Small machining shops run several machines that each need an attendant for only a few minutes an hour. They need a mobile cobot: a six-axis collaborative arm on a self-driving wheeled base. It drives to a machine, loads and unloads it, and drives on. The floor stays free of anchors and fences. Operators teach it beside the machine. An emergency stop must halt arm and travel together, even after one fault, and a dead robot must still be movable by hand.

The maker builds special machinery in small batches. Two fitters assemble each robot, and dedicated tools should be few, and shared between places on it where possible.

| Need | Target or limit |
|---|---|
| Payload | 12.5 kg at full reach, in any direction, standing freely |
| Reach, arm's upright axis to last wrist | at least 1,150 mm |
| Work height | 900 to 1,100 mm above the floor |
| Repeatability | ±0.1 mm |
| Contact force | sensed at the tool |
| Travelling envelope, arm folded | 700 x 1,100 mm |
| Mass without tool | at most 230 kg |
| Travel | at least 1.5 m/s; floor sills of 10 mm |
| Work between charges | 3 h at a mean 480 W |
| Existing floor docks | 48 V, 22 A; two contacts 36 mm apart, met 26 mm above the floor |
| Energy pack | exchanged by one person without tools |
| Arm sealing | IP54 |
| Tool interface | ISO 9409-1-50-4-M6; M8 socket, eight pins |
| Volume | 100 a year |
| Works cost | 35,000 euros, with tools spread over five years |

## Design

## What the stretched arm asks

The payload alone gives 12.5 x 9.81 x 1.304 = 160 N m at the shoulder. With the links' estimated weight I design for 304 N m there and 137 N m at the elbow. Everything below, down to the tyres, must stand that moment without an anchor.

The loaded robot weighs 218.4 + 12.5 = 231 kg. Its drive wheels run 198 mm from the middle, so lifting the far side takes 231 x 9.81 x 0.198 = 449 N m, or about 483 on the tyres' outer edges. On the wheels' line, about 145 N m is left sideways.

Of that mass, 30 kg is ballast: five steel plates with feet and screws on the cabinet's floor, at the front. Without them only 390 - 304 = 86 N m would be left, and someone who leans on the stopped arm's end with 86 / (1.304 - 0.198) = 78 N would lift the wheels. With them it takes 145 / 1.106 = 131 N.

## Three storeys, arm at the rear

The base is 580 x 800 mm over its bumpers. A cabinet with the arm controller raises the shoulder axis to 1,004 mm, in the middle of the work heights. The arm stands 265 mm behind the middle.

| Choice | Alternative | Why it loses |
|---|---|---|
| Arm at the rear | arm in the middle | reaches 904 mm past the rear bumper, not 1,169 |
| Strain wave gears | planetary gears with 3 arcmin of play | 1.1 mm at full reach |
| Wheel and front castor on a rocking arm | six rigid wheels | a 10 mm sill under the front castors lifts the drive wheels 5.6 mm |
| Rocking arms that lock | free ones | the forward tipping edge is at the pivots, 118 mm ahead of the middle, not at the castors, at least 262 |
| Upper arm tube 108 x 3 | the forearm's 82.6 x 2.5 | 2.7 times less stiff |

## Six joints from three sizes

Each joint is one hollow module: frameless motor, 100 to 1 strain wave gear, two encoders and brake. The gear's crossed roller bearing carries the next link.

| Joint | Load, N m | Gear rated / peak | Motor x 100 |
|---|---|---|---|
| Base | under 110, to reach 46°/s in 0.3 s | 137 / 330 | 310 |
| Shoulder | 304 | 137 / 330 | 310 |
| Elbow | 137 | 67 / 150 | 140 |
| Wrists | 20.5 from the payload at the flange face | 24 / 54 | 50 |

Shoulder and elbow motors hold the load within their rating by 2 % only, on estimated weights. Lifting it takes about 1.3 times that, for short moves only. Both gears then work at about twice their rated torque, though under their peak, which leaves only 26 N m at the shoulder to speed the load up. Larger gears would make the arm heavier and eat the tipping margin, but the life of these at full stretch isn't shown: it has to be worked out from the maker's limits, and larger ones fitted if it falls short. A payload centred 100 mm beyond the flange face also asks 30 N m of the first wrist joint, past its gear's rated 24. With the tool slanting outward, as it does then, it adds up to 16 N m at shoulder and elbow, which passes the elbow gear's peak and both motors' ratings. The elbow needs a larger gear. Stronger motors are needed too, unless a sum of their heat over the work cycle clears these.

Without current, a pin rises between the spokes of a star on the motor shaft. A disc spring grips the star, which slips at 4 N m in the shoulder, or 400 N m at the arm before the gear's friction is added.

The upper arm tube, bored to a 2.6 mm wall at its ends, sees 304,000 / 22,100 = 14 MPa, some 42 at its pin holes, against about 95 in fatigue. Stiffness sets its size.

## Wheels that give, then stand firm

Each drive wheel shares a swing arm with a front castor. A 10 mm sill rocks it by up to 2.9°; its stops allow 3.4°. A hydraulic strut damps each arm while driving. Its valve shuts when the base brakes, stands or loses power, and the robot then stands on six rigid wheels.

Rolling drag at 3 % (68 N) and 0.5 m/s² (116 N) ask 9 N m of each wheel; the gearmotors give 18. At 1,150°/s a 200 mm wheel runs 2.0 m/s. A switch on the base frees the wheel brakes for pushing.

## Making a hundred a year

Laser-cut plate needs no dedicated forming tools, so chassis and cabinet are welded from plate and square tube. Sand casting suits 600 joint housings a year in four shapes; die-casting dies would not pay. The cost aim also decides the covers: eight moulds make all sixteen, because opposite ends and sides share mouldings and drilling makes the variants.

| Pieces | Material | Process and what it asks |
|---|---|---|
| Chassis, swing arms | S235 | laser, weld; flat parts and short lengths of bar, threads tapped in jigs |
| Cabinet frame | S235 | sawn tube and laser-cut floor, welded |
| Ballast plates | S235 | laser; five alike, 5.8 kg each |
| Panels, door | DC01 | laser, rolled corners or folded edges |
| Top plate; deck | 5052; 6061 | laser; deck also drilled |
| Housings, elbow bend | A356 | sand cast, seats milled |
| Foot, collars, flanges, wheel hubs | 6061 | turned, drilled; foot also milled |
| Arm tubes | 6061 | sawn, ends bored, bonded and pinned |
| Rotor shafts, clutch nuts | C45 | turned |
| Covers, lids, pendant shells | PC-ABS | injection moulded, 2° draft on the covers |
| Bumpers | EPDM | compression moulded |
| Light bands, deck cover | acrylic | laser |
| Conduit holders, cable anchors | PA12 | nylon powder printed |

Gears, motors, bearings, gearmotors, struts, castors, scanners, cameras, controllers and battery are bought.

## Leads through turning joints

Two supply poles and a twisted data pair run from board to board through the hollow joints. An anchor and a grommet hold each length, in the last joint two anchors, so the whole of it takes the twist. The plugs pass the tubes, so a joint comes off by unplugging. A 25 mm conduit outside is left empty for tool lines. Its slack is less than whole turns of the joints need, so it must then be drawn through its eyes.

## Building and servicing

1. Weld the chassis; fit drives, struts and castors, then electronics with their leads, and covers.
2. Lay on the top plate, bolt down the cabinet frame, stack the ballast plates in it one by one and screw them down, fit controller and deck.
3. Build the joints on the bench; add them from the foot outward with radial screws.
4. Plug the remaining leads, close lids and panels, and slide in the battery.

The rear nose, light band and upper cover sit on one carrier. Two thumb screws free it, and sprung contacts feed its light. Behind it are the battery and its plug. Holes through ballast, cabinet floor and top plate let a long key reach the scanner and camera screws.

## Check against the brief

| Target | Verdict |
|---|---|
| 12.5 kg, standing freely | to be tested, with the larger elbow gear, and with the larger force sensor named below, as the present one carries 123 N on a range of 100; 145 N m left sideways, less toward a rear corner with the castors swivelled inward |
| Reach | met: 1,304 mm, 1,150 asked |
| Work height | met: shoulder at 1,004 mm, within 900 to 1,100 |
| Repeatability | to be tested; a 20-bit output encoder resolves 0.008 mm at full reach |
| Contact force | missed at full payload: the sensor reads to 100 N and 10 N m; 12.5 kg weighs 123 N, and centred 100 mm beyond the flange face it gives over 12 N m. A sensor of higher range must replace it, chosen for this load plus the contact force to be felt; it may read small forces more coarsely. One 25 mm thick would lengthen the tool end by 14 mm, which would then strike the deck sooner when the shoulder alone lowers the folded arm. The folded pose and the joints' limits have to be worked out with it |
| Envelope | met: about 620 x 950 mm with folded arm, conduit and pendant, of 700 x 1,100 |
| Mass | to be weighed: by estimate 218.4 kg with the ballast, before the larger sensor, battery and elbow gear, any stronger motors and the hand release |
| Speed | met: 2.0 m/s for 1.5 |
| Sills | met by geometry: 2.9° of 3.4°; the tyres' grip is to be tested |
| 3 h at 480 W | met only from full to empty with a new battery: 48 x 34 / 480 = 3.4 h. Missed between 10 and 90 %, the dock's charging span, at 2.7 h, and by a pack worn by 12 %. It needs 480 x 3 / (48 x 0.8) = 37.5 Ah, plus an allowance for wear |
| Docks | met: contacts 36 mm apart, 26 above the floor, fused at 30 A |
| Pack exchange | met: two thumb screws and a plug; the pack weighs 14 kg |
| IP54 | to be tested |
| Tool interface | met: four M6 on 50 mm, spigot 63, recess 31.5, pin hole 6; eight-pin M8 socket |
| Teaching beside the machine | pendant with 3.8 m of free lead from the door; whether it needs a three-position enabling switch, which it lacks, is for the risk assessment |
| Stop after one fault | two channels through a safety relay; to be tested |
| Moving by hand | met with the robot off while the battery holds charge; missed with a flat pack, until it is exchanged. The gearmotors need brakes with a mechanical hand release that is worked from outside the covers, at some cost in parts and room |
| 100 a year | served by shared moulds and jigs, but not shown: two fitters' hours for a robot have to be worked out |
| Works cost | not costed; shared moulds, plate chassis and sand castings serve it. Parts, hours and tools over 500 robots must be summed before release |

Weak spots, all still open:
- The shoulder brake slips at 400 N m, within 10 %, and the gear's friction comes on top, so it may hold until the wheels lift at 449. It cannot be the only guard. A locked limit of 25 kg m/s therefore slows the loaded, stretched arm to 46°/s. That is no help when someone leans on the stopped arm: 131 N at its end lift the wheels. A weaker disc spring must keep the brake's slip at 400 N m with the gear's friction counted; the arm then gives way at (440 - 304) / 1.304 = 104 N at most. To choose that spring, the friction of the gear, driven backwards under load, has to be measured first. The margin toward a rear corner has still to be worked out, and a downward pull on the stretched arm must show that the brake slips before the wheels lift; either may ask for more ballast, for which the mass limit leaves at most 11.6 kg.
- Tyres slip when the base turns on the spot, so heading must come from the scanners.
- The joints have no hard stops, and past 160° the elbow meets the arm itself. The arm controller must get safety-rated joint limits, the elbow's short of that by its stopping distance.

The model that follows still lacks the weaker clutch spring, the larger force sensor, the larger battery, the larger elbow gear, the joint limits and the hand release of the wheel brakes. No robot should go to a customer until all six are in, the motors and the other gears are settled, the rear corners are worked out and that pull is passed.

design.py (build123d, millimetres) builds the pieces and their assembly, and ends with product, the parts list, where each made piece names the folder of its shop programs. Its other words: bodies: what moves as one, the first standing still; joins: how the copies of a body hold; joints: a tree, each at 0 in the pose drawn; stops: copies that meet at the end of a range; loops: pins that close a linkage; couples: gears, screws, belts and cables; followers: pushed along until they touch; rolls: how it runs on the floor; springs: their two ends; cables: drawn only; order: each copy with the way it comes from, and how far; show: about six seconds of the product at work; along: threaded on before the wire is fixed; yearly: how many are made in a year; spec: the ratings, loads, sizes and flows of such a product; drives: what moves each axis; tools: tool points with their payload; harnesses: wires and cables with their ends, holds and runs, cut to length; tolerances: datums, sizes and fits that matter, by piece. Part 1 of 5:

FILE: design.py
"""Mobile cobot: a six-axis arm on a controller cabinet, carried by a two-wheel-drive base."""
import math
from collections import defaultdict
from dataclasses import dataclass, replace
from functools import cache

from build123d import *


# ---------------------------------------------------------------- arm: axes and pose
SHOULDER_HEIGHT, UPPER_ARM, FOREARM = 180.7, 612.7, 571.55
WRIST_OFFSET, WRIST_DROP, TOOL_LENGTH = 174.15, 119.85, 116.55
UPPER_ARM_OFFSET, FOREARM_OFFSET = 176, 39
FOOT_Y = -265
POSE = {"base": 25.5, "shoulder": 12.5, "elbow": -129.5, "wrist 1": -29, "wrist 2": -20, "wrist 3": 0}
TRAVEL = dict.fromkeys(POSE, 360) | {"elbow": 160}
PAYLOAD = 12.5
# kg m/s, the safety limit that is locked in the arm controller: 46 degrees a second with the payload at full reach, the joints' top speeds when drawn in.
# On locked bogies the base stands a brake stop from twice that.
MOMENTUM_LIMIT = 25

# ---------------------------------------------------------------- arm: joints
JOINT_GAP, SPIGOT, BAND_WIDTH, BAND_THICK, PORT_SCREW_Z = 1.5, 11, 10.6, 1.6, 5.1  # one band width for all
FLAT_RING_THICK, FLAT_RING_WIDE, FLAT_RING_STRETCH = 2.5, BAND_WIDTH + 0.5, 0.6  # its edge presses 0.3 on the wear ring, and seals the joint
PORT_SHOULDER, PORT_CUTTER, HEAD_SINK, SLIP, SPIGOT_SLIP = 2.5, 12.7, 0.3, 0.02, 0.045
KEY_SCREW_TURN, DOWEL, DOWEL_LONG, REAM_FIT = 4, 3, 8, 0.03
CAST_WALL, SLEEVE_WALL, THROAT_WALL, CROTCH_BLEND = 4.5, 7, 3.5, 9
LID_TAPER, LID_WALL, LID_BEAD, LABEL_WIDE, LABEL_HIGH, LABEL_PROUD = 9, 2.5, 3.5, 18, 16, 0.4
LID_SCREW_ANGLES, LID_SCREWS, LID_SCREW_INSET, LID_BOSS, LID_THREAD = (60, 180, 300), (12, 35, 12), 6.3, 8, 6.5
GASKET_THICK, GASKET_GAP = 1.5, 1
POST_ANGLES = (30, 125, 235, 330)
SHIELD_FLANGE, SHIELD_SPIGOT, STAR_SHEET, STAR_THICK, RING_HEIGHT, BOARD_THICK = 3, 2, 1.52, 1.4, 3, 1.6
CATCH_STROKE, CATCH_SPRING, CLUTCH_SHIM, CLUTCH_WASHER, SPOKE_WIDE, PUSH_ROD = 3, 0.7, 0.5, 1, 7, 3
NUT_PITCH, RELIEF_WIDE, RELIEF_DEEP, RING_GAP = 0.75, 1.2, 0.5, 1.2
RATIO, WAVE_ROOM, TUBE_HEAD, TUBE_MOUTH = 100, 1.2, 1.5, 0.4
COIL_OHMS, GROMMET_LIP, ANCHOR_HIGH, ANCHOR_SINK = 72, 2, 8, 2


@dataclass(frozen=True)
class Port:
    """A socket that takes a spigot and a ring of radial M4 screws under a flat ring."""
    d: float
    screws: int
    wall: float
    bore = property(lambda p: p.d / 2 - p.wall)
    screw_long = property(lambda p: p.wall + 5)
    throat = property(lambda p: p.bore - PORT_SHOULDER)
    groove = property(lambda p: p.d / 2 - BAND_THICK)
    ring_d = property(lambda p: 2 * (p.groove - FLAT_RING_STRETCH + FLAT_RING_THICK))


@dataclass(frozen=True)
class Gear:
    """Catalogue sizes of a hollow strain wave unit."""
    size: int
    flange_d: float
    flange_thick: float
    flange_circle: float
    screw: int
    body_d: float
    depth: float
    rise: float
    length: float
    bore: float
    shaft_d: float
    output_d: float
    output_circle: float
    input_d: float
    input_circle: float
    input_screw: int
    rated: int
    peak: int


@dataclass(frozen=True)
class Kit:
    """What joints with one motor diameter share: end shield, bearings, brake, encoders and board."""
    name: str
    stator_d: float
    gap_d: float
    rotor_bore: float
    winding: float
    bare_rim: float
    journal: float
    bearing_d: float
    bearing_wide: float
    inner_ring_d: float
    shaft_bore: float
    tube_d: float
    tube_bore: float
    tube_bearing_d: float
    tube_bearing_wide: float
    tube_inner_ring_d: float
    ring_d: float
    ring_bore: float
    nut_flange: float
    spanner_d: float
    post: float
    catch_r: float
    stem_d: float
    collar: float
    spring_high: float
    bus_d: float
    anchor_z: float
    post_r = property(lambda k: k.stator_d / 2 + SLEEVE_WALL / 2)
    board_r = property(lambda k: k.stator_d / 2 + SLEEVE_WALL)
    register = property(lambda k: k.stator_d / 2 - 0.8)
    collar_d = property(lambda k: k.stem_d + 4)
    catch_top = property(lambda k: SHIELD_FLANGE + CATCH_SPRING + k.collar)
    head_r = property(lambda k: k.stator_d / 2 - 4.5)
    lead_r = property(lambda k: k.stator_d / 2 - 6)
    boss_top = property(lambda k: k.bearing_wide + 0.3)
    washer_d = property(lambda k: k.bearing_d - 2)
    spring_z = property(lambda k: k.bearing_wide + CLUTCH_SHIM)
    washer_z = property(lambda k: k.spring_z + k.spring_high)
    star_z = property(lambda k: k.washer_z + CLUTCH_WASHER)
    nut_z = property(lambda k: k.star_z + STAR_THICK)
    nut_high = property(lambda k: k.nut_flange + RING_HEIGHT)
    nut_thread = property(lambda k: k.journal - 1)
    output_ring_z = property(lambda k: k.nut_z + k.nut_high + RING_GAP)
    output_ring_bore = property(lambda k: k.tube_d - 1)
    tube_seat = property(lambda k: k.tube_d + 1)
    head_top = property(lambda k: k.output_ring_z + RING_HEIGHT - 0.3)
    board_z = property(lambda k: SHIELD_FLANGE + k.post)
    anchor = property(lambda k: (k.post_r, k.board_r, k.bus_d, ANCHOR_HIGH, k.anchor_z))


@dataclass(frozen=True)
class Clutch:
    """The disc spring that grips a brake star, and the torque in N m at which the star slips. Its cone is 1.4 to 1.5 times its thickness, so that it is fitted
    on the level part of its curve: 0.1 more or less changes the force by 6 % at most. The shim under it is chosen until the star slips within 10 %."""
    thick: float
    free: float
    newtons: int
    slips: float


@dataclass(frozen=True)
class Joint:
    """A joint module. Its axis is z with the lid up; its side port points along x."""
    name: str
    gear: Gear
    kit: Kit
    clutch: Clutch
    stack: float
    hub: float
    end_r: float
    rim_r: float
    end: float
    rim: float
    slant: float
    top: float
    port: Port
    reach: float
    output: Port
    web: float
    gear_screw: float
    output_screw: float
    speed: int
    face = property(lambda j: -j.end - JOINT_GAP)
    seat = property(lambda j: j.face + j.gear.rise)
    input_z = property(lambda j: j.face + j.gear.length - 1)
    stack_z = property(lambda j: j.input_z + 3.5)
    deck = property(lambda j: j.input_z + j.hub + j.gear.input_screw + 1.5 + SHIELD_SPIGOT)
    nut_seat = property(lambda j: j.deck - j.input_z + j.kit.nut_z)


LARGE_PORT, ELBOW_PORT, TUBE_PORT, ROOT_PORT, WRIST_PORT = Port(150, 16, 7), Port(119, 12, 7), Port(112, 12, 7), Port(89, 12, 7), Port(89, 6, 5)
GEAR_32 = Gear(32, 147, 11, 132, 5, 115, 32.5, 25, 65.5, 36, 44, 97, 72, 54, 45, 4, 137, 330)
GEAR_25 = Gear(25, 115, 9, 102, 4, 90, 27.5, 21, 55.5, 29, 35, 76, 57, 42, 35.5, 3, 67, 150)
GEAR_17 = Gear(17, 84, 7, 74, 3, 64, 28.5, 20, 56.5, 19, 24, 54, 40, 32, 25.5, 3, 24, 54)
LARGE_KIT = Kit("Large", 85, 63, 51, 5.5, 2.2, 25, 37, 7, 28.8, 19, 17, 12.7, 26, 5, 19.9, 42, 33, 2, 2.5, 22, 29, 5, 4.5, 1, 3.5, 16)
SMALL_KIT = Kit("Small", 60, 43, 33, 4.5, 1.8, 17, 26, 5, 19.9, 13, 12, 9.525, 18, 4, 13.9, 28, 23, 1, 1.5, 17, 20.5, 4, 2, 0.6, 2.3, 9.5)
# The shoulder slips at 400 N m, before the gear's friction: more than its load of 304, and less than the 449 that lift the far wheels.
SHOULDER = Joint("Shoulder", GEAR_32, LARGE_KIT, Clutch(0.75, 1.8, 700, 4), stack=30, hub=36, end_r=76, rim_r=77.5, end=82, rim=61, slant=16, top=94,
                 port=LARGE_PORT, reach=UPPER_ARM_OFFSET - 82 - JOINT_GAP, output=LARGE_PORT, web=9.5, gear_screw=20, output_screw=16, speed=120)
# The elbow slips between its load and what its gear stands for a moment.
ELBOW = Joint("Elbow", GEAR_25, LARGE_KIT, Clutch(0.65, 1.6, 410, 2.3), stack=13, hub=21, end_r=60, rim_r=62, end=64, rim=45, slant=16, top=74,
              port=TUBE_PORT, reach=73, output=ELBOW_PORT, web=7, gear_screw=16, output_screw=12, speed=180)
WRIST = Joint("Wrist", GEAR_17, SMALL_KIT, Clutch(0.45, 1.1, 200, 0.75), stack=10, hub=16, end_r=45, rim_r=48, end=60, rim=34, slant=19, top=62,
              port=WRIST_PORT, reach=WRIST_DROP - 60 - JOINT_GAP, output=WRIST_PORT, web=6, gear_screw=12, output_screw=10, speed=180)
LONG_WRIST = replace(WRIST, reach=WRIST_OFFSET - FOREARM_OFFSET + WRIST.face)

# ---------------------------------------------------------------- arm: links
FOOT_D, FOOT_RIM, FOOT_CIRCLE, FOOT_SEAT, FOOT_SCALLOP, FOOT_SLOT = 190, 18, 170, 20, 18, 10
FOOT_HEIGHT = SHOULDER_HEIGHT + SHOULDER.face
UPPER_TUBE_D, UPPER_TUBE_WALL, FOREARM_TUBE_D, FOREARM_TUBE_WALL = 107.95, 3, 82.55, 2.5
SHOULDER_FLARE, ELBOW_FLARE, FOREARM_FLARE, COLLAR_LAP, BOND_LINE = 20, 5, 7, 22, 0.1
TUBE_SKIM, TUBE_PIN, TUBE_PIN_LONG = 0.4, 4, 6
BEND_RISE, BEND_REACH = UPPER_ARM_OFFSET - FOREARM_OFFSET + ELBOW.face, 88
UPPER_TUBE_LENGTH = UPPER_ARM - SHOULDER.reach - ELBOW.reach - SHOULDER_FLARE - ELBOW_FLARE
FOREARM_TUBE_LENGTH = FOREARM - BEND_REACH - WRIST.reach - 2 * FOREARM_FLARE
TOOL_FACE = -TOOL_LENGTH - WRIST.face
TOOL_FLOOR, SENSOR_TOP, SENSOR_BOTTOM, TOOL_SOCKET_Z = -23, -27, -38, -16.5
FLANGE_SPIGOT, FLANGE_RECESS, FLANGE_CIRCLE, FLANGE_BOSS = 63, 31.5, 50, 6.5  # ISO 9409-1-50-4-M6
TOOL_BOARD_R, TOOL_BOARD_FLAT, TOOL_POST_R, TOOL_SPACER, TOOL_ANCHOR_HIGH, TOOL_TIE_Z = 35, 14, 31, 2.5, 6, 7.5
SENSOR_D, SENSOR_PILOT, SENSOR_CIRCLE = 81, 20, 44
TOOL_RIM, TOOL_SKIRT_BORE, TOOL_CHAMFER, INSERT_D, INSERT_LONG = TOOL_FACE + FLANGE_BOSS, 83, 2, 10, 9
TOOL_SEAL_THICK, TOOL_SEAL_WIDE, TOOL_SEAL_SQUEEZE = 2.5, 3, 0.3
TOOL_SEAL_D = TOOL_SKIRT_BORE + 2 * TOOL_SEAL_SQUEEZE
CONDUIT_D, STRAP_WIDE, STRAP_THICK, SADDLE, EYE_HIGH, EYE_WIDE = 25, 15, 3.5, 16, 20.5, 30
GUIDE_LONG, GUIDE_WIDE, GUIDE_RIM, GUIDE_SWIVEL = 105, 52, 6, 10

# ---------------------------------------------------------------- base
HALF_WIDE, HALF_LONG, CORNER_R, BASE_TOP = 283, 393, 62, 300
TIER_BOTTOM, SLIT_BOTTOM, SLIT_TOP, NOSE_BOTTOM, SKIRT_BOTTOM = 131, 180, 222, 43, 28
COVER_WALL, SEAM, DRAFT, BUMPER_THICK, BUMPER_HIGH, BUMPER_UNDER = 3, 0.5, 2, 7, 22, 5
LEAN = math.tan(math.radians(DRAFT))
NOSE_HALF, GUSSET_BOTTOM, SKIRT_HALF, SKIRT_LEAN, SKIRT_RETURN = 86, 92, 188, 2.3, 245
END_RECESS, END_RECESS_HALF, SIDE_RECESS, RECESS_FLANK = 10, 95, 6, 19
SHELF_X, SHELF_Y = 220, 323
LAMP_WIDE, LAMP_HIGH, LAMP_Z, END_LAMP_X, SIDE_LAMP_Y, LAMP_BAY, LAMP_SPIGOT = 40, 21, 241, 150, 262, 1.2, 12
PLATE, THICK_PLATE, PAD_PLATE, ARM_PLATE, CAP_PLATE, LUG_PLATE, SHEET, FLOOR_SHEET = 4.76, 6.35, 7.94, 9.53, 12.7, 15.88, 1.9, 3.04
CASTOR_HEIGHT, CASTOR_D, CASTOR_WIDE, CASTOR_CROWN, CASTOR_TRAIL, CASTOR_X, CASTOR_Y = 155, 125, 37, 5, 38, 192, 300
MAIN_TOP, FRAME_TOP = CASTOR_HEIGHT + THICK_PLATE, 287
FRAME_UNDER = FRAME_TOP - PLATE
TUNNEL_HALF, TUNNEL_END, TUNNEL_BOTTOM = 40, 322, 40
BULKHEAD_X, FIXING_X, FIXING_Y, FIXING_POST_D = 182, 145, 228, 25.4
HATCH_X, HATCH_Y, HATCH = 135, 158, (66, 94, 8)
MOTOR_WAY, BUS_WAY, KEY_WAY, RIVET_NUT_HOLE, RIVET_NUT_HEAD = (36, 60, 12), (38, 38, 12), 10, 6, 1
TUNNEL_WAY, TUNNEL_WAY_Z = (300, 24, 8), 264
BATTERY, STOP_TAB, BATTERY_PAD, PAD_SQUEEZED = (76, 546, 204), 30, 12, 8
CARRIER_HALF, CARRIER_LOW, CARRIER_HIGH, PLUG_WAY, PLUG_WAY_Z, BAR_HIGH = 78, 58, 52, 44, 228, 36
WHEEL_D, WHEEL_WIDE, WHEEL_RIM_D, WHEEL_IN, WHEEL_WEB, SWING_X = 200, 40, 170, 18, 24, 160
PIVOT_Y, PIVOT_Z, STOP_ARM, SWING, GUSSET_Y, PAD_BACK = 118, 52, 50, 3.4, 135, 200
PIVOT_SLEEVE_D, PIVOT_SLEEVE, PIVOT_PLAY, PIVOT_BUSH = 25.4, 42.5, 0.5, 12
STRUT_Y, STRUT_Z, STRUT_LONG, STRUT_SLANT, STRUT_PIN, STRUT_EYE, STRUT_FORK = -66, 56, 135, 140, 10, 22, 20
SCANNER_X, SCANNER_Y, CAMERA_X, CAMERA_Y, CHARGER_Y = 226, 336, 47, 364, 273
LIGHT_THICK, END_LIGHT_HALF, END_STRIP_HALF, SIDE_LIGHT_HALF, KNOB_X, KNOB_Z = 6, 138, 88, 280, 103, 203
POWER_BOARD, POWER_BOARD_POST = (100, 210), 10
CHARGER_EAR, CONTACT_WIDE, CONTACT_HIGH, CONTACT_PITCH, CONTACT_EAR = 3.5, 8, 16, 4.5, 2

# ---------------------------------------------------------------- cabinet
DECK_TOP, DECK_THICK, DECK_INSET, DECK_COVER, GREEN_BAND = 823, 15.88, 15, 12, 12
COVER_SHOULDER, COVER_PLAY = 5, 1
FLOOR_TOP = BASE_TOP + FLOOR_SHEET
TUBE, TUBE_WALL, POST_Y, CROSS_RAIL_Y, SILL_Y, FOOT_CAP_X = 38.1, 2.5, 305, -150, 257, 110
POST_X = HALF_WIDE - SHEET - RIVET_NUT_HEAD - TUBE / 2
POST_TOP = DECK_TOP - DECK_THICK - CAP_PLATE
PANEL_BOTTOM, PANEL_TOP, PANEL_SCREW_Z, PANEL_HOLE = BASE_TOP + 1, DECK_TOP - GREEN_BAND - SEAM, (345, 735), 5.5
DOOR_HALF, DOOR_BOTTOM, DOOR_TOP, DOOR_GAP, DOOR_FLANGE, DOOR_BEND = 199, 305, 682, 6, 16, 2
HINGE_Z, HINGE_LONG, HINGE_OUT, DOOR_SWING = (408, 655), 34, 2.5, 153
LOCK_X, LOCK_Z = -162, 492
VENT_Z, VENT_PITCH, VENT, CABLE_SLOT_Z, CABLE_SLOT = (390, 403), 62.5, (55, 5), 353, (180, 32, 6)
FASCIA_Z, AERIAL_X, FASCIA_SCREW_X, KEY_X, BUTTON_X = 752, 172, 135, 48, 92
PENDANT_WIDE, PENDANT_HIGH, PENDANT_BACK, PENDANT_FRONT, PENDANT_Z = 300, 231, 28, 22, 447
PENDANT_SIDE, PENDANT_CROWN, SCREEN, SCREEN_Y = 205, 76, (266, 164), 103
PENDANT_BUTTON_X, PENDANT_BUTTON_Y, STUD_X, STUD_Y = 26, 206, 70, 170
PENDANT_OFF, KEYHOLE = 7, 14
HOOK_Z, HOOK_LONG, COIL_R, COIL_TURNS, COIL_PITCH = 628, 80, 112, 5, 10
CONDUIT_X, CONDUIT_Y, FITTING_HIGH = 146, -343, 14
FAN_Z, FAN_PITCH = 680, 105
BALLAST, BALLAST_Y, BALLAST_PLATES, BALLAST_SCREWS = (444, 108, 6), 333.5, 5, ((160, 301), (100, 356))

# ---------------------------------------------------------------- shared features
PITCH = {3: 0.5, 4: 0.7, 5: 0.8, 6: 1, 8: 1.25, 10: 1.5}
CLEAR = {3: 3.4, 4: 4.5, 5: 5.5, 6: 6.6, 8: 9, 10: 11}
SINK_D = 9
UP = (Align.CENTER, Align.CENTER, Align.MIN)
CUT, HERE, FLIP, HALF_TURN = Mode.SUBTRACT, Location(), Rot(180, 0, 0), Rot(0, 0, 180)
TO_RIGHT, TO_LEFT = Plane.YZ.location, HALF_TURN * Plane.YZ.location
TO_REAR, TO_FRONT = Plane.XZ.location, HALF_TURN * Plane.XZ.location


@dataclass
class Holes:
    """Like holes, each entering along its place's -z. kind: drill, tap, ream or sink (countersunk for M4)."""
    at: list
    d: float
    depth: float
    kind: str = "drill"
    blind: bool = False
    pilot = property(lambda h: round(h.d - PITCH[h.d] + 0.001, 1) if h.kind == "tap" else h.d)
    drilled = property(lambda h: h.depth + (2 * PITCH[h.d] if h.kind == "tap" and h.blind else 0))


def hole_shape(holes):
    r = holes.d / 2
    mouth = [(0, 0.6), (SINK_D / 2 + 0.35, 0.6), (SINK_D / 2 + 0.35, 0.35), (r, r - SINK_D / 2)] if holes.kind == "sink" else [(0, 0.2), (r, 0.2)]
    beyond = [(holes.pilot / 2, -holes.depth), (holes.pilot / 2, -holes.drilled)] if holes.drilled > holes.depth else []
    with BuildPart() as hole:
        spin(mouth + [(r, -holes.depth)] + beyond + [(0, -holes.drilled - 0.3 * holes.pilot * holes.blind)])
    return hole.part


def drill(*patterns):
    if patterns:
        add([at * shape for holes, shape in zip(patterns, map(hole_shape, patterns)) for at in holes.at], mode=CUT)


def circle_of(d, count, z=0, start=0, facing=HERE):
    return [Rot(0, 0, start + 360 * k / count) * Pos(d / 2, 0, z) * facing for k in range(count)]


def corners(x, y, z=0, facing=HERE):
    return [Pos(a * x, b * y, z) * facing for a in (-1, 1) for b in (-1, 1)]


def pair(x, y=0, z=0, facing=HERE):
    return [Pos(a * x, y, z) * facing for a in (-1, 1)]


def spin(profile, mode=Mode.ADD, at=HERE):
    """Revolves a profile of (radius, z) about a place's z axis."""
    with BuildSketch(Plane(at * TO_REAR)) as section:
        Polygon(*profile, align=None)
    revolve(section.sketch, Axis(at), mode=mode)


def disc(d, z0, z1, mode=Mode.ADD, at=(HERE,)):
    with Locations(*[p * Pos(0, 0, z0) for p in at]):
        Cylinder(d / 2, z1 - z0, align=UP, mode=mode)


def block(x0, x1, y0, y1, z0, z1, mode=Mode.ADD, at=(HERE,)):
    with Locations(*[p * Pos((x0 + x1) / 2, (y0 + y1) / 2, (z0 + z1) / 2) for p in at]):
        Box(abs(x1 - x0), abs(y1 - y0), abs(z1 - z0), mode=mode)


def cone(d0, d1, z0, z1, mode=Mode.ADD, at=(HERE,)):
    with Locations(*[p * Pos(0, 0, z0) for p in at]):
        Cone(d0 / 2, d1 / 2, z1 - z0, align=UP, mode=mode)


def pad(wide, long, r, z0, z1, mode=Mode.ADD, at=(HERE,), taper=0):
    """Extrudes a rounded rectangle."""
    for p in at:
        with BuildSketch(Plane(p).offset(z0)) as outline:
            RectangleRounded(wide, long, r)
        extrude(outline.sketch, z1 - z0, taper=taper, mode=mode)


def prism(points, z0, z1, mode=Mode.ADD, at=HERE, r=0, taper=0):
    with BuildSketch(Plane(at).offset(z0)) as outline:
        Polygon(*points, align=None)
        if r:
            fillet(outline.vertices(), r)
    extrude(outline.sketch, z1 - z0, dir=Plane(at).z_dir, taper=taper, mode=mode)


def footprint(inset, z0, z1, mode=Mode.ADD, taper=0):
    pad(2 * (HALF_WIDE - inset), 2 * (HALF_LONG - inset), CORNER_R - inset, z0, z1, mode, taper=taper)


def make_ring(outer, inner, high):
    with BuildPart() as ring:
        disc(outer, 0, high)
        disc(inner, 0, high, CUT)
    return ring.part


# ---------------------------------------------------------------- standard parts
def hexagon(flats, z0, z1, mode=Mode.ADD, at=HERE):
    with BuildSketch(Plane(at).offset(z0)) as outline:
        RegularPolygon(flats / 2, 6, major_radius=False)
    extrude(outline.sketch, z1 - z0, mode=mode)


def shank(d, length):
    return [(0, -length), (0.38 * d, -length), (d / 2, 0.12 * d - length)]


def make_cap_screw(d, length):
    head, key = {3: (5.5, 2.5), 4: (7, 3), 5: (8.5, 4), 6: (10, 5), 8: (13, 6), 10: (16, 8)}[d]
    with BuildPart() as screw:
        spin(shank(d, length) + [(d / 2, 0), (head / 2, 0), (head / 2, d), (0, d)])
        hexagon(key, 0.45 * d, d, CUT)
    return screw.part


def make_button_screw(d, length):
    with BuildPart() as screw:
        spin(shank(d, length) + [(d / 2, 0), (0.95 * d, 0), (0.95 * d, 0.1 * d), (0.75 * d, 0.35 * d), (0.4 * d, 0.55 * d), (0, 0.55 * d)])
        hexagon({3: 2, 4: 2.5, 5: 3, 8: 5}[d], 0.2 * d, 0.55 * d, CUT)
    return screw.part


def make_countersunk_screw(d, length):
    with BuildPart() as screw:
        spin(shank(d, length) + [(d / 2, -0.62 * d), (1.12 * d, 0), (0, 0)])
        hexagon(2.5, -1.5, 0, CUT)
    return screw.part


def make_tapping_screw(d, length):
    with BuildPart() as screw:
        spin([(0, -length), (0.1 * d, -length), (d / 2, 0.8 * d - length), (d / 2, 0), (0.95 * d, 0), (0.95 * d, 0.48 * d), (0.64 * d, 0.83 * d), (0, 0.83 * d)])
        block(-0.45 * d, 0.45 * d, -0.4, 0.4, 0.4 * d, d, CUT, at=(HERE, Rot(0, 0, 90)))
    return screw.part


def make_shoulder_screw(shoulder, long, d, thread, head, high):
    with BuildPart() as screw:
        r = shoulder / 2 - SLIP
        spin(shank(d, thread) + [(d / 2, 0), (r, 0), (r, long), (head / 2, long), (head / 2, long + high), (0, long + high)])
        hexagon(shoulder / 2, long + high / 2, long + high, CUT)
    return screw.part


def make_nut(d, flats, high):
    with BuildPart() as nut:
        hexagon(flats, 0, high)
        disc(d, 0, high, CUT)
    return nut.part


def make_lock_nut(d, flats, high, overall):
    with BuildPart() as nut:
        hexagon(flats, 0, high)
        cone(0.94 * flats, 0.8 * flats, high, overall)
        disc(d, 0, overall, CUT)
    return nut.part


RIVET_NUT_THREAD = Holes([Pos(0, 0, -5.5)], 4, 4.5, "tap")


def make_rivet_nut():
    with BuildPart() as nut:  # setting also folds its neck to a collar behind the sheet
        body = RIVET_NUT_HOLE / 2 + 0.02
        spin([(2, -10), (body - 0.4, -10), (body, -9.6), (body, 0), (4.5, 0), (4.5, RIVET_NUT_HEAD), (2.35, RIVET_NUT_HEAD), (2.35, -5.5), (2, -5.5)])
    return nut.part


def make_edging(wide, long, r, deep):
    """Lines a cable's opening; its lip lies on z = 0."""
    with BuildPart() as edging:
        pad(wide + 8, long + 8, r + 4, 0, 1)
        pad(wide - 0.2, long - 0.2, r - 0.1, -deep, 0)
        pad(wide - 2.2, long - 2.2, r - 1.1, -deep, 1, CUT)
    return edging.part


def make_standoff(high):
    with BuildPart() as standoff:
        hexagon(5.5, 0, high)
        disc(3, -8, 0)
        disc(3, high - 7, high, CUT)
    return standoff.part


def make_dowel(d, length):
    with BuildPart() as pin:
        disc(d, 0, length)
        chamfer(pin.edges().filter_by(GeomType.CIRCLE), min(0.5, d / 10))
    return pin.part


def make_thumb_screw():
    with BuildPart() as screw:
        spin(shank(6, 20) + [(3, 0), (12, 0), (12, 6), (10, 8), (0, 8)])
    return screw.part


# ---------------------------------------------------------------- joint housings and lids
def side_port(j):
    """The port's end face, with z pointing out of it."""
    return Pos(j.reach, 0, 0) * Rot(0, 90, 0)


def radial(port, r, at=HERE):
    """One screw stands off the even pitch, so that the spigot goes in one way only"""
    first, *others = circle_of(2 * r, port.screws, -PORT_SCREW_Z, 180 / port.screws, Rot(0, 90, 0))
    return [at * p for p in (Rot(0, 0, KEY_SCREW_TURN) * first, *others)]


def port_holes(port, at=HERE):
    return Holes(radial(port, port.groove - HEAD_SINK, at), CLEAR[4], port.wall - 1, "sink")


def cut_port(port, at=HERE):
    spin([(0, 1), (port.bore + 0.5, 1), (port.bore + 0.5, 0), (port.bore, -0.5), (port.bore, -SPIGOT), (0, -SPIGOT)], CUT, at)
    spin([(port.groove, 1), (port.groove + PORT_CUTTER, 1), (port.groove + PORT_CUTTER, -BAND_WIDTH), (port.groove, -BAND_WIDTH)], CUT, at)


def rim_place(j, lift=0):
    return Pos(0, 0, j.rim) * Rot(0, -j.slant, 0) * Pos(0, 0, lift)


def lid_seats(j):
    r = j.rim_r - LID_SCREW_INSET
    spots = [(r * math.cos(math.radians(a)), r * math.sin(math.radians(a))) for a in LID_SCREW_ANGLES]
    return [Pos(x, y, j.rim + x * math.tan(math.radians(j.slant)) - 1.5) for x, y in spots]


def post_places(kit, z):
    return [Rot(0, 0, a) * Pos(kit.post_r, 0, z) for a in POST_ANGLES]


def housing_holes(j):
    g = j.gear
    return {"gear": Holes(circle_of(g.flange_circle, 12, j.seat, 15, FLIP), g.screw, j.gear_screw - g.flange_thick + 1.5, "tap", True),
            "posts": Holes(post_places(j.kit, j.deck), 3, 6.5, "tap", True),
            "lid": Holes(lid_seats(j), 3, 7.5, "tap", True),
            "port": port_holes(j.port, side_port(j))}


def housing_bores(j):
    """(radius, z of its floor) from the output end: skirt, gear seat, stator seat, register of the end shield."""
    return [(j.gear.flange_d / 2 + 0.2, j.seat), (j.gear.body_d / 2 + SLIP, j.seat + j.gear.depth + 1),
            (j.kit.stator_d / 2 + 0.03, j.stack_z + j.stack), (j.kit.register, j.deck + 1)]


@cache
def housing_skin(j, stock=0):
    """Barrel and port, blended at the crotch, with stock on the three ends."""
    with BuildPart() as skin:
        flare = (j.rim_r - j.end_r) / (j.rim + j.end)
        high = j.top + 20
        spin([(0, -j.end - stock), (j.end_r - flare * stock, -j.end - stock), (j.end_r + flare * (high + j.end), high), (0, high)], at=HALF_TURN)
        with BuildSketch(Plane.YZ.rotated((90, 0, 0))):
            Circle(j.port.d / 2)
        extrude(amount=j.reach + stock)
        fillet(skin.edges().filter_by(GeomType.BSPLINE), CROTCH_BLEND)
        split(bisect_by=Plane(rim_place(j, stock)), keep=Keep.BOTTOM)
    return skin.part


@cache
def housing_room(j, stock=0):
    """The cast hollow: lid chamber, the well round the motor sleeve, and the port's throat.
    Where the throat reaches past the gear's seat, a wall round the gear's flange ties the port to that seat."""
    inner, sleeve = j.rim_r - CAST_WALL - 0.3, j.kit.board_r
    floor = j.seat + j.gear.depth + 1 + CAST_WALL
    bolted, gear_sleeve = j.seat + housing_holes(j)["gear"].drilled + 3, max(sleeve, j.gear.body_d / 2 + CAST_WALL)
    seat_rim = housing_bores(j)[0][0] + THROAT_WALL if j.port.throat > -j.seat else j.end_r - 1
    with BuildPart() as room:
        disc(2 * inner, floor if inner - sleeve > 7 else j.deck - 1, j.top + 30)
        disc(2 * j.port.throat, -j.reach, 30, at=[side_port(j)])
        spin([(0, -j.end - 9), (seat_rim, -j.end - 9), (seat_rim, bolted), (gear_sleeve, bolted + 2), (gear_sleeve, floor - 1),
              (sleeve, floor + 3), (sleeve, j.deck + stock), (0, j.deck + stock)], CUT, HALF_TURN)
        for angle in LID_SCREW_ANGLES:
            pad(2 * LID_BOSS, LID_BOSS + 0.2, LID_BOSS / 2, j.seat, j.top + 30, CUT, [Rot(0, 0, angle) * Pos(j.rim_r - LID_SCREW_INSET + LID_BOSS / 2, 0)])
    return room.part.solids().sort_by(SortBy.VOLUME)[-1]


def make_housing(j):
    with BuildPart() as housing:
        add(housing_skin(j))
        add(housing_room(j), mode=CUT)
        steps, mouth = [(0, -j.end)], -j.end
        for k, (r, floor) in enumerate(housing_bores(j)):
            steps += ([(r + 0.4, mouth), (r, mouth + 0.4)] if k < 2 else [(r, mouth)]) + [(r, floor)]
            mouth = floor
        spin(steps + [(0, mouth)], CUT, HALF_TURN)
        cut_port(j.port, side_port(j))
        disc(LID_BOSS + 0.6, 0, 6, CUT, lid_seats(j))
        drill(*housing_holes(j).values())
    return housing.part


def lid_dome(j, wall, mode):
    """A tapered dome, set toward the port so that it meets the slanted rim all round."""
    taper, fall = math.tan(math.radians(LID_TAPER)), j.rim_r * math.tan(math.radians(j.slant))
    at, low, high = Pos(fall * taper, 0, 0) * HALF_TURN, j.rim - fall - 3, j.top - wall
    with BuildSketch(Plane(at * TO_REAR)) as section:
        Polygon((0, low), (j.rim_r - wall - (low - j.rim) * taper, low), (j.rim_r - wall - (high - j.rim) * taper, high), (0, high), align=None)
        fillet(section.vertices().group_by(Axis.Y)[-1].sort_by(Axis.X)[-1], j.rim_r / 7 - wall)
    revolve(section.sketch, Axis(at), mode=mode)


@cache
def lid_skin(j):
    """The dome, with a bead along its rim, a label field on its tall side and a notch for each screw's head."""
    with BuildPart() as field:
        lid_dome(j, -LABEL_PROUD, Mode.ADD)
        pad(30, LABEL_WIDE, 2, 0, LABEL_HIGH, Mode.INTERSECT, lid_seats(j)[1:2], DRAFT)
    with BuildPart() as skin:
        lid_dome(j, -1, Mode.ADD)
        split(bisect_by=Plane(rim_place(j, GASKET_GAP + LID_BEAD)), keep=Keep.BOTTOM)
        lid_dome(j, 0, Mode.ADD)
        add(field.part)
        split(bisect_by=Plane(rim_place(j, GASKET_GAP)), keep=Keep.TOP)
        for angle, long, seat in zip(LID_SCREW_ANGLES, LID_SCREWS, lid_seats(j)):
            pad(20, 6.4, 3.1, long - LID_THREAD, 60, CUT, [seat * Rot(0, 0, angle) * Pos(6.8, 0)], -1)
    return skin.part


def make_lid(j):
    with BuildPart() as room:
        lid_dome(j, LID_WALL, Mode.ADD)
        for angle, seat in zip(LID_SCREW_ANGLES, lid_seats(j)):
            pad(20, 10, 4.9, -5, 60, CUT, [seat * Rot(0, 0, angle) * Pos(5.2, 0)], -1)
    with BuildPart() as lid:
        add(lid_skin(j))
        add(room.part, mode=CUT)
        cone(6.8, 7.2, 0, 5, at=lid_seats(j))
        for long, seat in zip(LID_SCREWS, lid_seats(j)):
            cone(CLEAR[3] + long / 60, CLEAR[3], 0, long - LID_THREAD, CUT, [seat])
    return lid.part


def make_lid_gasket(j):
    stretch = 1 / math.cos(math.radians(j.slant))
    with BuildPart() as gasket:
        with BuildSketch():
            Ellipse((j.rim_r - 0.2) * stretch, j.rim_r - 0.2)
            Ellipse((j.rim_r - 4) * stretch, j.rim_r - 4, mode=CUT)
            with Locations(*[(p.position.X * stretch, p.position.Y) for p in lid_seats(j)]):
                Circle(4, mode=CUT)
        extrude(amount=GASKET_THICK)
    return gasket.part


def make_flat_ring(port):
    return make_ring(port.ring_d, port.ring_d - 2 * FLAT_RING_THICK, FLAT_RING_WIDE)


def wear_ring_profile(j):
    seat = housing_bores(j)[0][0] + 0.045
    return [(seat - 2, -1.3), (j.end_r - 0.3, -1.3), (j.end_r - 0.3, 0), (seat, 0), (seat, 4), (seat - 0.5, 4.5), (seat - 2, 4.5)]


def make_turned(profile, *patterns):
    with BuildPart() as piece:
        spin(profile)
        drill(*patterns)
    return piece.part


def make_wear_ring(j):
    return make_turned(wear_ring_profile(j))


# ---------------------------------------------------------------- inside a joint
def output_flange_profile(j):
    rim, pilot, tube = j.output.bore - SPIGOT_SLIP, j.gear.output_d / 2 + SLIP, j.kit.tube_seat / 2
    return [(tube, 0.4 - j.web), (tube + 0.4, -j.web), (rim - 11.5, -j.web), (rim - 11.5, -SPIGOT), (rim - 0.6, -SPIGOT), (rim, 0.6 - SPIGOT), (rim, 0),
            (pilot + 3, 0), (pilot + 3, 2), (pilot + 0.4, 2), (pilot, 1.6), (pilot, 0), (tube, 0)]


def output_dowel(g):
    return Rot(0, 0, 15) * Pos(g.output_circle / 2, 0)


def output_flange_holes(j):
    return [Holes(circle_of(j.gear.output_circle, 12), CLEAR[j.gear.screw], j.web), Holes([output_dowel(j.gear)], DOWEL - REAM_FIT, j.web, "ream"),
            Holes(radial(j.output, j.output.bore), 4, 8, "tap", True)]


def make_output_flange(j):
    return make_turned(output_flange_profile(j), *output_flange_holes(j))


def rotor_shaft_profile(j):
    """The hub takes the wire tube's bearing. The journal ends in a shoulder and a thread for the clutch nut."""
    k, pilot, bore, pocket = j.kit, j.gear.input_d / 2 + SLIP, j.kit.shaft_bore / 2, j.kit.tube_bearing_d / 2 - 0.005
    cup, seat, journal, thread = max(pilot, k.rotor_bore / 2) + 2, k.rotor_bore / 2 - SLIP, k.journal / 2 + 0.005, k.nut_thread / 2
    shoulder, end, deep = j.deck - j.input_z, j.nut_seat + k.nut_high, k.tube_bearing_wide
    return [(pocket + 0.3, 0), (pilot, 0), (pilot, -3.6), (pilot + 0.4, -4), (cup, -4), (cup, 1.5), (seat, 1.5), (seat, j.hub - 0.3), (seat - 0.3, j.hub),
            (journal + 1.2, j.hub), (journal + 1.2, shoulder), (journal, shoulder), (journal, j.nut_seat), (thread, j.nut_seat), (thread, end - 0.4), (thread - 0.4, end),
            (bore, end), (bore, deep + 0.5), (pocket - 1, deep + 0.5), (pocket - 1, deep), (pocket, deep), (pocket, 0.3)]


def rotor_shaft_holes(j):
    return [Holes(circle_of(j.gear.input_circle, 6, 0, 0, FLIP), j.gear.input_screw + 0.3, j.hub)]


def make_rotor_shaft(j):
    root, rim = j.kit.nut_thread / 2 - RELIEF_DEEP, j.kit.journal / 2
    with BuildPart() as shaft:
        spin(rotor_shaft_profile(j))
        spin([(root, 0), (rim, 0), (rim, RELIEF_WIDE), (root, RELIEF_WIDE)], CUT, Pos(0, 0, j.nut_seat))
        drill(*rotor_shaft_holes(j))
    return shaft.part


def clutch_nut_profile(k, bore):
    """It is screwed against the shaft's shoulder, which with the shim sets the disc spring's height. The motor's encoder ring rides on it, free of load."""
    rim, seat = k.ring_d / 2 - 0.5, k.ring_bore / 2 + 0.015
    return [(bore / 2, 0), (rim, 0), (rim, k.nut_flange), (seat, k.nut_flange), (seat, k.nut_high - 0.3), (seat - 0.3, k.nut_high), (bore / 2, k.nut_high)]


def clutch_nut_holes(k):
    """For a pin spanner."""
    return [Holes(circle_of((k.nut_thread + k.ring_bore) / 2, 2, k.nut_high), k.spanner_d, 2.5, blind=True)]


def make_clutch_nut(k):
    return make_turned(clutch_nut_profile(k, k.nut_thread), *clutch_nut_holes(k))


def end_shield_profile(k):
    seat, spigot, rim = k.bearing_d / 2, k.register - SLIP, k.board_r - 0.5
    return [(seat - 1.8, -SHIELD_SPIGOT), (spigot - 0.4, -SHIELD_SPIGOT), (spigot, 0.4 - SHIELD_SPIGOT), (spigot, 0), (rim, 0), (rim, SHIELD_FLANGE),
            (seat + 3, SHIELD_FLANGE), (seat + 3, k.boss_top), (seat + 0.3, k.boss_top), (seat, k.boss_top - 0.3), (seat, -WAVE_ROOM), (seat - 1.8, -WAVE_ROOM)]


def head_screws(k, z):
    return [Rot(0, 0, a) * Pos(k.head_r + 0.5, 0, z) for a in (70, 110)]


def end_shield_holes(k):
    through = SHIELD_FLANGE + SHIELD_SPIGOT
    return [Holes(post_places(k, SHIELD_FLANGE), CLEAR[3], SHIELD_FLANGE), Holes(head_screws(k, SHIELD_FLANGE), 3, through, "tap"),
            Holes([Pos(-k.lead_r, 0, SHIELD_FLANGE)], 8, through), Holes([Pos(0, -k.catch_r, SHIELD_FLANGE)], k.stem_d, through, "ream")]


def make_end_shield(k):
    return make_turned(end_shield_profile(k), *end_shield_holes(k))


def make_lead_bush():
    under = -SHIELD_FLANGE - SHIELD_SPIGOT - 0.1
    with BuildPart() as bush:
        spin([(3.2, under - 1.5), (3.7, under - 1.5), (4.35, under), (3.95, under), (3.95, 0), (4.75, 0), (4.75, 0.8), (3.6, 0.8), (3.2, 0.4)])
        block(-5, 5, -0.5, 0.5, under - 2, -0.5, CUT, [Rot(0, 0, 45), Rot(0, 0, 135)])
    return bush.part


def wire_tube_profile(j):
    """From its head: a press seat in the output flange, the journal of its bearing, and a shouldered seat for the output encoder ring."""
    k = j.kit
    bore, seat, journal, ring = k.tube_bore / 2, k.tube_seat / 2 + SLIP, k.tube_d / 2 - 0.015, k.output_ring_bore / 2 + 0.015
    head, low, shoulder, end = -j.web - TUBE_HEAD, j.input_z - j.face - 1, j.deck - j.face + k.output_ring_z, j.deck - j.face + k.board_z
    high = low + k.tube_bearing_wide + 2
    return [(bore + 2 * TUBE_MOUTH, head), (seat + 1, head), (seat + 1, -j.web), (seat, -j.web), (seat, 0), (seat - 0.3, 1), (seat - 0.3, low - 1), (journal, low),
            (journal, high), (journal - 0.1, high + 1), (journal - 0.1, shoulder), (ring, shoulder), (ring, shoulder + RING_HEIGHT), (ring - 0.1, end),
            (bore + TUBE_MOUTH, end), (bore, end - TUBE_MOUTH), (bore, head + 2 * TUBE_MOUTH)]


def make_wire_tube(j):
    return make_turned(wire_tube_profile(j))


def make_bus_grommet(k):
    """Is laid round the bus by its slit and pushed into the wire tube's head, where its lip grips the bus."""
    bus, shank, rim = k.bus_d / 2, k.tube_bore / 2 + 0.1, k.tube_seat / 2
    return make_turned([(bus, -GROMMET_LIP), (rim, -GROMMET_LIP), (rim, 0), (shank, 0), (shank, 4.5), (shank - 0.5, 5), (shank - 1.5, 5), (bus, 0)])


def make_bus_anchor(screw_r, board_r, bus_d, high, tie_z):
    """Stands on one screw of a board, clocked by a lip over its edge. The bus is tied to its post, on the joint's axis and clear of the wire tube's mouth."""
    bus, top, boss = bus_d / 2, tie_z + 2.5, [Pos(screw_r, 0)]
    with BuildPart() as anchor:
        disc(8, 0, high, at=boss)
        block(screw_r, board_r + 1.6, -3.5, 3.5, 0, 2)
        block(board_r + 0.1, board_r + 1.6, -3.5, 3.5, -BOARD_THICK, 0)
        block(bus, screw_r, -2.5, 2.5, high / 2, high)
        block(bus, bus + 3, -2, 2, high, top)
        block(bus, bus + 4, -2, 2, top - 1, top)  # keeps the tie on
        disc(CLEAR[3], 0, high, CUT, boss)
        disc(6, high - ANCHOR_SINK, high, CUT, boss)
    return anchor.part


def make_brake_star(k):
    """Its spokes pass the solenoid's rod, and meet the brake pin's collar when that has risen."""
    with BuildPart() as star:
        with BuildSketch() as outline:
            Circle(k.ring_d / 2)
            for angle in (45, 135):
                Rectangle(2 * k.catch_r, SPOKE_WIDE, rotation=angle)
            Circle(k.catch_r - PUSH_ROD / 2 - 0.6, mode=Mode.INTERSECT)
            fillet(outline.vertices(), 0.5)
            Circle(k.journal / 2 + 0.15, mode=CUT)
        extrude(amount=STAR_THICK)
    return star.part


def make_clutch_spring(j):
    """Drawn 0.2 higher than it is fitted."""
    thick, high, inner, outer = j.clutch.thick, j.kit.spring_high + 0.2, j.kit.journal / 2 + 0.1, j.kit.washer_d / 2
    return make_turned([(inner, 0), (outer, high - thick), (outer, high), (inner, thick)])


def brake_pin_profile(k):
    """The collar's underside is z = 0. The stem fills its guide in the end shield at both ends of the stroke."""
    stem, collar, tip = k.stem_d / 2 - 0.05, k.collar_d / 2, -CATCH_SPRING - SHIELD_FLANGE - SHIELD_SPIGOT - CATCH_STROKE
    return [(0, tip), (stem - 0.4, tip), (stem, tip + 0.4), (stem, -0.4), (stem + 0.4, 0), (collar, 0), (collar, k.collar), (0, k.collar)]


def make_brake_pin(k):
    return make_turned(brake_pin_profile(k))


def make_gear_case(g):
    """Seat on z = 0, output toward -z."""
    with BuildPart() as case:
        body, flange, out, shaft = g.body_d / 2, g.flange_d / 2, g.output_d / 2 + 0.45, g.shaft_d / 2 + 0.45
        spin([(shaft, g.depth), (body - 0.8, g.depth), (body, g.depth - 0.8), (body, 0), (flange - 0.5, 0), (flange, -0.5), (flange, -g.flange_thick),
              (body, -g.flange_thick), (body, 3 - g.rise), (out, 3 - g.rise), (out, -2), (shaft, -2)])
        drill(Holes(circle_of(g.flange_circle, 12, 0, 15), g.screw + 0.5, g.flange_thick))
    return case.part


def gear_output_holes(g):
    return Holes(circle_of(g.output_circle, 12, 0, 0, FLIP), g.screw, 1.5 * g.screw + 0.5, "tap")


def make_gear_output(g):
    out, shaft, dowel = g.output_d / 2, g.shaft_d / 2 + 0.45, Holes([output_dowel(g) * FLIP], DOWEL + 2 * SLIP, DOWEL_LONG / 2 + 0.5)
    return make_turned([(shaft, 0), (out - 0.5, 0), (out, 0.5), (out, g.rise - 2.3), (shaft, g.rise - 2.3)], gear_output_holes(g), dowel)


def gear_input_holes(g):
    return Holes(circle_of(g.input_circle, 6), g.input_screw, 5.5, "tap")


def make_wave_generator(g):
    bore, shaft, end = g.bore / 2, g.shaft_d / 2, g.input_d / 2
    return make_turned([(bore, 0), (end - 0.5, 0), (end, -0.5), (end, -5.6), (shaft, -5.6), (shaft, 2 - g.length), (bore, 2 - g.length)], gear_input_holes(g))


def make_stator(j):
    k = j.kit
    bore, rim, inner, outer = k.gap_d / 2, k.stator_d / 2, k.gap_d / 2 + 1.3, k.stator_d / 2 - k.bare_rim
    half = [(bore, 0), (inner, 0), (inner, 1 - k.winding), (inner + 1, -k.winding), (outer - 1, -k.winding), (outer, 1 - k.winding), (outer, 0), (rim, 0)]
    return make_turned(half + [(r, j.stack - z) for r, z in reversed(half)])


def make_rotor(j):
    return make_ring(j.kit.gap_d - 1.2, j.kit.rotor_bore, j.stack + 4)


def make_bearing_outer_ring(d, inner_ring_d, wide):
    inner, outer = inner_ring_d / 2 + 0.1, d / 2
    return make_turned([(inner, 0), (outer - 0.3, 0), (outer, 0.3), (outer, wide - 0.3), (outer - 0.3, wide), (inner, wide)])


def make_encoder_head(k):
    """Stands on the end shield at +y and reaches over the brake star to both rings."""
    with BuildPart() as head:
        block(-12, 12, k.head_r - 3, k.board_r - 3, SHIELD_FLANGE, SHIELD_FLANGE + 2)
        disc(7, 0, 2, at=head_screws(k, SHIELD_FLANGE))
        block(-5.5, 5.5, k.head_r - 2.5, k.board_r - 1, SHIELD_FLANGE, k.head_top)
        block(-5.5, 5.5, k.ring_d / 2 + 0.4, k.head_r, k.nut_z + RING_GAP, k.head_top)
        disc(CLEAR[3], 0, 2, CUT, head_screws(k, SHIELD_FLANGE))
    return head.part


def make_brake_solenoid():
    """Hangs under the drive board."""
    with BuildPart() as coil:
        disc(11, -9.5, 0)
        disc(5.2, -8.5, -1, CUT)
        disc(PUSH_ROD + 0.1, -9.5, -8.5, CUT)
    return coil.part


def make_brake_plunger(k):
    """With the current on: it holds the brake pin down."""
    with BuildPart() as plunger:
        disc(5, -8.5, -1 - CATCH_STROKE)
        disc(PUSH_ROD, k.catch_top - k.board_z, -8.5)
    return plunger.part


def drive_board_notches(k):
    """(angle, radius of its floor, width): ways for the bus plug, the encoder lead and the motor leads."""
    return [(0, k.board_r - 5, 14), (90, k.board_r - 7, 12), (180, k.lead_r - 1, 10)]

def drive_plugs(k):
    return {"tube": (-0.45 * k.board_r, 0.16 * k.board_r), "port": (0.6 * k.board_r, 0), "motor": (0, -0.33 * k.board_r), "encoder": (0, k.board_r - 13)}


def make_drive_board(k):
    with BuildPart() as board:
        disc(2 * k.board_r, 0, BOARD_THICK)
        disc(k.tube_d + 1.5, 0, BOARD_THICK, CUT)
        for angle, floor, wide in drive_board_notches(k):
            pad(40, wide, 2, 0, BOARD_THICK, CUT, [Rot(0, 0, angle) * Pos(floor + 20, 0)])
        disc(3.2, 0, BOARD_THICK, CUT, post_places(k, 0))
    return board.part


# ---------------------------------------------------------------- foot, tubes, elbow bend, tool end
def port_profile(port, z):
    return [(port.d / 2, z - BAND_WIDTH), (port.groove, z - BAND_WIDTH), (port.groove, z), (port.bore + 0.5, z), (port.bore, z - 0.5),
            (port.bore, z - SPIGOT), (port.throat, z - SPIGOT)]


FOOT_PROFILE = [(73, 0), (FOOT_D / 2 - 1, 0), (FOOT_D / 2, 1), (FOOT_D / 2, FOOT_RIM), (LARGE_PORT.d / 2, FOOT_HEIGHT - BAND_WIDTH - 4),
                *port_profile(LARGE_PORT, FOOT_HEIGHT), (LARGE_PORT.throat, FOOT_HEIGHT - 20), (73, FOOT_HEIGHT - 40)]
FOOT_BOLTS = Holes(circle_of(FOOT_CIRCLE, 4, 0, 45, FLIP), 8.5, FOOT_SEAT)
FOOT_PINS = Holes(circle_of(FOOT_CIRCLE, 2, 0, 0, FLIP), 8.03, 10, "ream", True)
FOOT_HOLES = [FOOT_BOLTS, replace(FOOT_PINS, at=FOOT_PINS.at[1:]), port_holes(LARGE_PORT, Pos(0, 0, FOOT_HEIGHT))]
FOOT_SCALLOPS = circle_of(FOOT_CIRCLE + 2 * FOOT_SCALLOP - 16, 4, FOOT_SEAT, 45)


def make_foot():
    with BuildPart() as foot:
        spin(FOOT_PROFILE)
        disc(2 * FOOT_SCALLOP, 0, FOOT_HEIGHT, CUT, FOOT_SCALLOPS)
        with BuildSketch():  # one pin locates, the other only clocks
            with Locations((FOOT_CIRCLE / 2, 0)):
                SlotOverall(FOOT_SLOT, FOOT_PINS.d)
        extrude(amount=FOOT_PINS.depth, mode=CUT)
        drill(*FOOT_HOLES)
    return foot.part


def collar_profile(port, tube_d, wall, flare):
    spigot, lap, top = port.bore - SPIGOT_SLIP, tube_d / 2 - wall + TUBE_SKIM - BOND_LINE, flare + COLLAR_LAP
    mouth = spigot - 7.5
    inside = [(lap - 3, top), (lap - 3, flare - 4), (mouth, -1)] if mouth > lap else [(lap - 3, top), (lap - 3, 4), (mouth, 0)]
    return [(mouth, -SPIGOT + 0.5), (spigot - 0.6, -SPIGOT + 0.5), (spigot, -SPIGOT + 1.1), (spigot, 0), (port.d / 2 - 0.5, 0), (port.d / 2 - 0.5, flare / 4),
            (tube_d / 2, flare), (lap, flare), (lap, top - 1), (lap - 1, top), *inside]


def tube_pin(tube_d, z, angle=0):
    """A flush pin through the lap sets the collar's angle while the bond cures, and backs the bond up"""
    return Rot(0, 0, angle) * Pos(tube_d / 2, 0, z) * TO_RIGHT


def collar_holes(sizes):
    port, tube_d, wall, flare = sizes
    pin = tube_pin(tube_d - 2 * (wall - TUBE_SKIM), flare + COLLAR_LAP / 2, PIN_ANGLES[sizes])
    return [Holes(radial(port, port.bore), 4, 8, "tap"), Holes([pin], TUBE_PIN - REAM_FIT, 4, "ream")]


SHOULDER_COLLAR = (LARGE_PORT, UPPER_TUBE_D, UPPER_TUBE_WALL, SHOULDER_FLARE)
ELBOW_COLLAR = (TUBE_PORT, UPPER_TUBE_D, UPPER_TUBE_WALL, ELBOW_FLARE)
ROOT_COLLAR = (ROOT_PORT, FOREARM_TUBE_D, FOREARM_TUBE_WALL, FOREARM_FLARE)
FOREARM_COLLAR = (WRIST_PORT, FOREARM_TUBE_D, FOREARM_TUBE_WALL, FOREARM_FLARE)
PIN_ANGLES = {SHOULDER_COLLAR: -90, ELBOW_COLLAR: 90, ROOT_COLLAR: 90, FOREARM_COLLAR: 90}  # the two pins of a tube lie in one line
UPPER_TUBE, FOREARM_TUBE = (SHOULDER_COLLAR, UPPER_TUBE_LENGTH), (ROOT_COLLAR, FOREARM_TUBE_LENGTH)


def make_collar(sizes):
    return make_turned(collar_profile(*sizes), *collar_holes(sizes))


def arm_tube_holes(collar, length):
    _, d, wall, _ = collar
    return [Holes([tube_pin(d, z, PIN_ANGLES[collar]) for z in (COLLAR_LAP / 2, length - COLLAR_LAP / 2)], TUBE_PIN + REAM_FIT, wall + 0.5, "ream")]


def make_arm_tube(collar, length):
    """Both ends are bored true for the collars."""
    _, d, wall, _ = collar
    with BuildPart() as tube:
        disc(d, 0, length)
        disc(d - 2 * wall, 0, length, CUT)
        disc(d - 2 * (wall - TUBE_SKIM), 0, COLLAR_LAP + 1, CUT, [HERE, Pos(0, 0, length) * FLIP])
        drill(*arm_tube_holes(collar, length))
    return tube.part


BEND_PORTS = [(ELBOW_PORT, Pos(0, 0, BEND_RISE)), (ROOT_PORT, Pos(BEND_REACH, 0, 0) * Rot(0, 90, 0))]


@cache
def bend_body(hollow=False, past=0):
    """The bend's outside, or the room in it: circles that fan about a point inside the crook."""
    centre_x, centre_z, count = BEND_REACH - BAND_WIDTH - 2, BEND_RISE - BAND_WIDTH - 2, 6
    with BuildPart() as body:
        for k in range(count + 1):
            t = math.pi / 2 * k / count
            crook, back = (Vector(centre_x - (centre_x + s * ELBOW_PORT.d / 2) * math.cos(t), 0, centre_z - (centre_z + s * ROOT_PORT.d / 2) * math.sin(t)) for s in (-1, 1))
            wall = CAST_WALL + (ROOT_PORT.wall + PORT_SHOULDER - CAST_WALL) * math.cos(2 * t) ** 4 if hollow else 0
            with BuildSketch(Plane((crook + back) / 2, crook - back, Vector(0, 1, 0).cross(crook - back))):
                Circle((back - crook).length / 2 - wall)
        loft()
        for end in body.faces().filter_by(GeomType.PLANE):
            extrude(end, BAND_WIDTH + 2 + past)
    return body.part


def make_elbow_bend():
    with BuildPart() as bend:
        add(bend_body())
        add(bend_body(True, 1), mode=CUT)
        for port, at in BEND_PORTS:
            cut_port(port, at)
            drill(port_holes(port, at))
    return bend.part


TOOL_HOUSING_PROFILE = [(TOOL_SKIRT_BORE / 2, SENSOR_TOP), (TOOL_SKIRT_BORE / 2, TOOL_RIM + 0.4), (TOOL_SKIRT_BORE / 2 + 0.4, TOOL_RIM),
                        (WRIST_PORT.d / 2 - TOOL_CHAMFER, TOOL_RIM), (WRIST_PORT.d / 2, TOOL_RIM + TOOL_CHAMFER), *port_profile(WRIST_PORT, 0),
                        (WRIST_PORT.throat, TOOL_FLOOR), (SENSOR_PILOT / 2, TOOL_FLOOR), (SENSOR_PILOT / 2, SENSOR_TOP)]
TOOL_SOCKET = Pos(WRIST_PORT.d / 2 - 2, 0, TOOL_SOCKET_Z) * TO_RIGHT
SENSOR_SCREWS = Holes(circle_of(SENSOR_CIRCLE, 4, TOOL_FLOOR - HEAD_SINK, 45), CLEAR[4], TOOL_FLOOR - SENSOR_TOP, "sink")
TOOL_POSTS = Holes(circle_of(2 * TOOL_POST_R, 4, TOOL_FLOOR)[1:], 3, TOOL_FLOOR - SENSOR_TOP, "tap")
SENSOR_LEAD = Holes([Pos(27, -17, TOOL_FLOOR)], 9, TOOL_FLOOR - SENSOR_TOP)
HOUSING_DOWEL, FLANGE_DOWEL = Pos(-SENSOR_CIRCLE / 2, 0, SENSOR_TOP) * FLIP, Pos(0, SENSOR_CIRCLE / 2, SENSOR_BOTTOM)
TOOL_HOUSING_HOLES = [port_holes(WRIST_PORT), SENSOR_SCREWS, TOOL_POSTS, SENSOR_LEAD, Holes([TOOL_SOCKET], 8, 6, "ream"),
                      Holes([HOUSING_DOWEL], DOWEL - REAM_FIT, TOOL_FLOOR - SENSOR_TOP, "ream")]
SOCKET_FLAT = 11


def make_tool_housing():
    with BuildPart() as housing:
        spin(TOOL_HOUSING_PROFILE)
        block(-20, 20, -SOCKET_FLAT / 2, SOCKET_FLAT / 2, 0, 5, CUT, [TOOL_SOCKET])
        drill(*TOOL_HOUSING_HOLES)
    return housing.part


SENSOR_THREADS = Holes(circle_of(SENSOR_CIRCLE, 4, SENSOR_TOP, 45), 4, 8, "tap")
SENSOR_RING = Holes(circle_of(72, 6, SENSOR_BOTTOM), 4, 6.5, "tap", True)


def make_force_sensor():
    with BuildPart() as sensor:
        disc(SENSOR_D, SENSOR_BOTTOM, SENSOR_BOTTOM + 5)
        disc(55, SENSOR_BOTTOM, SENSOR_TOP)
        disc(SENSOR_PILOT - 2 * SLIP, SENSOR_TOP, SENSOR_TOP + 2)
        disc(SENSOR_PILOT, SENSOR_BOTTOM, SENSOR_BOTTOM + 2.5, CUT)
        disc(CLEAR[4], 0, 5, CUT, SENSOR_RING.at)
        drill(SENSOR_THREADS, Holes([HOUSING_DOWEL * FLIP, FLANGE_DOWEL * FLIP], DOWEL + 2 * SLIP, DOWEL_LONG / 2 + 0.5))
    return sensor.part


TOOL_SEAL_SEAT = TOOL_SEAL_D / 2 - TOOL_SEAL_THICK
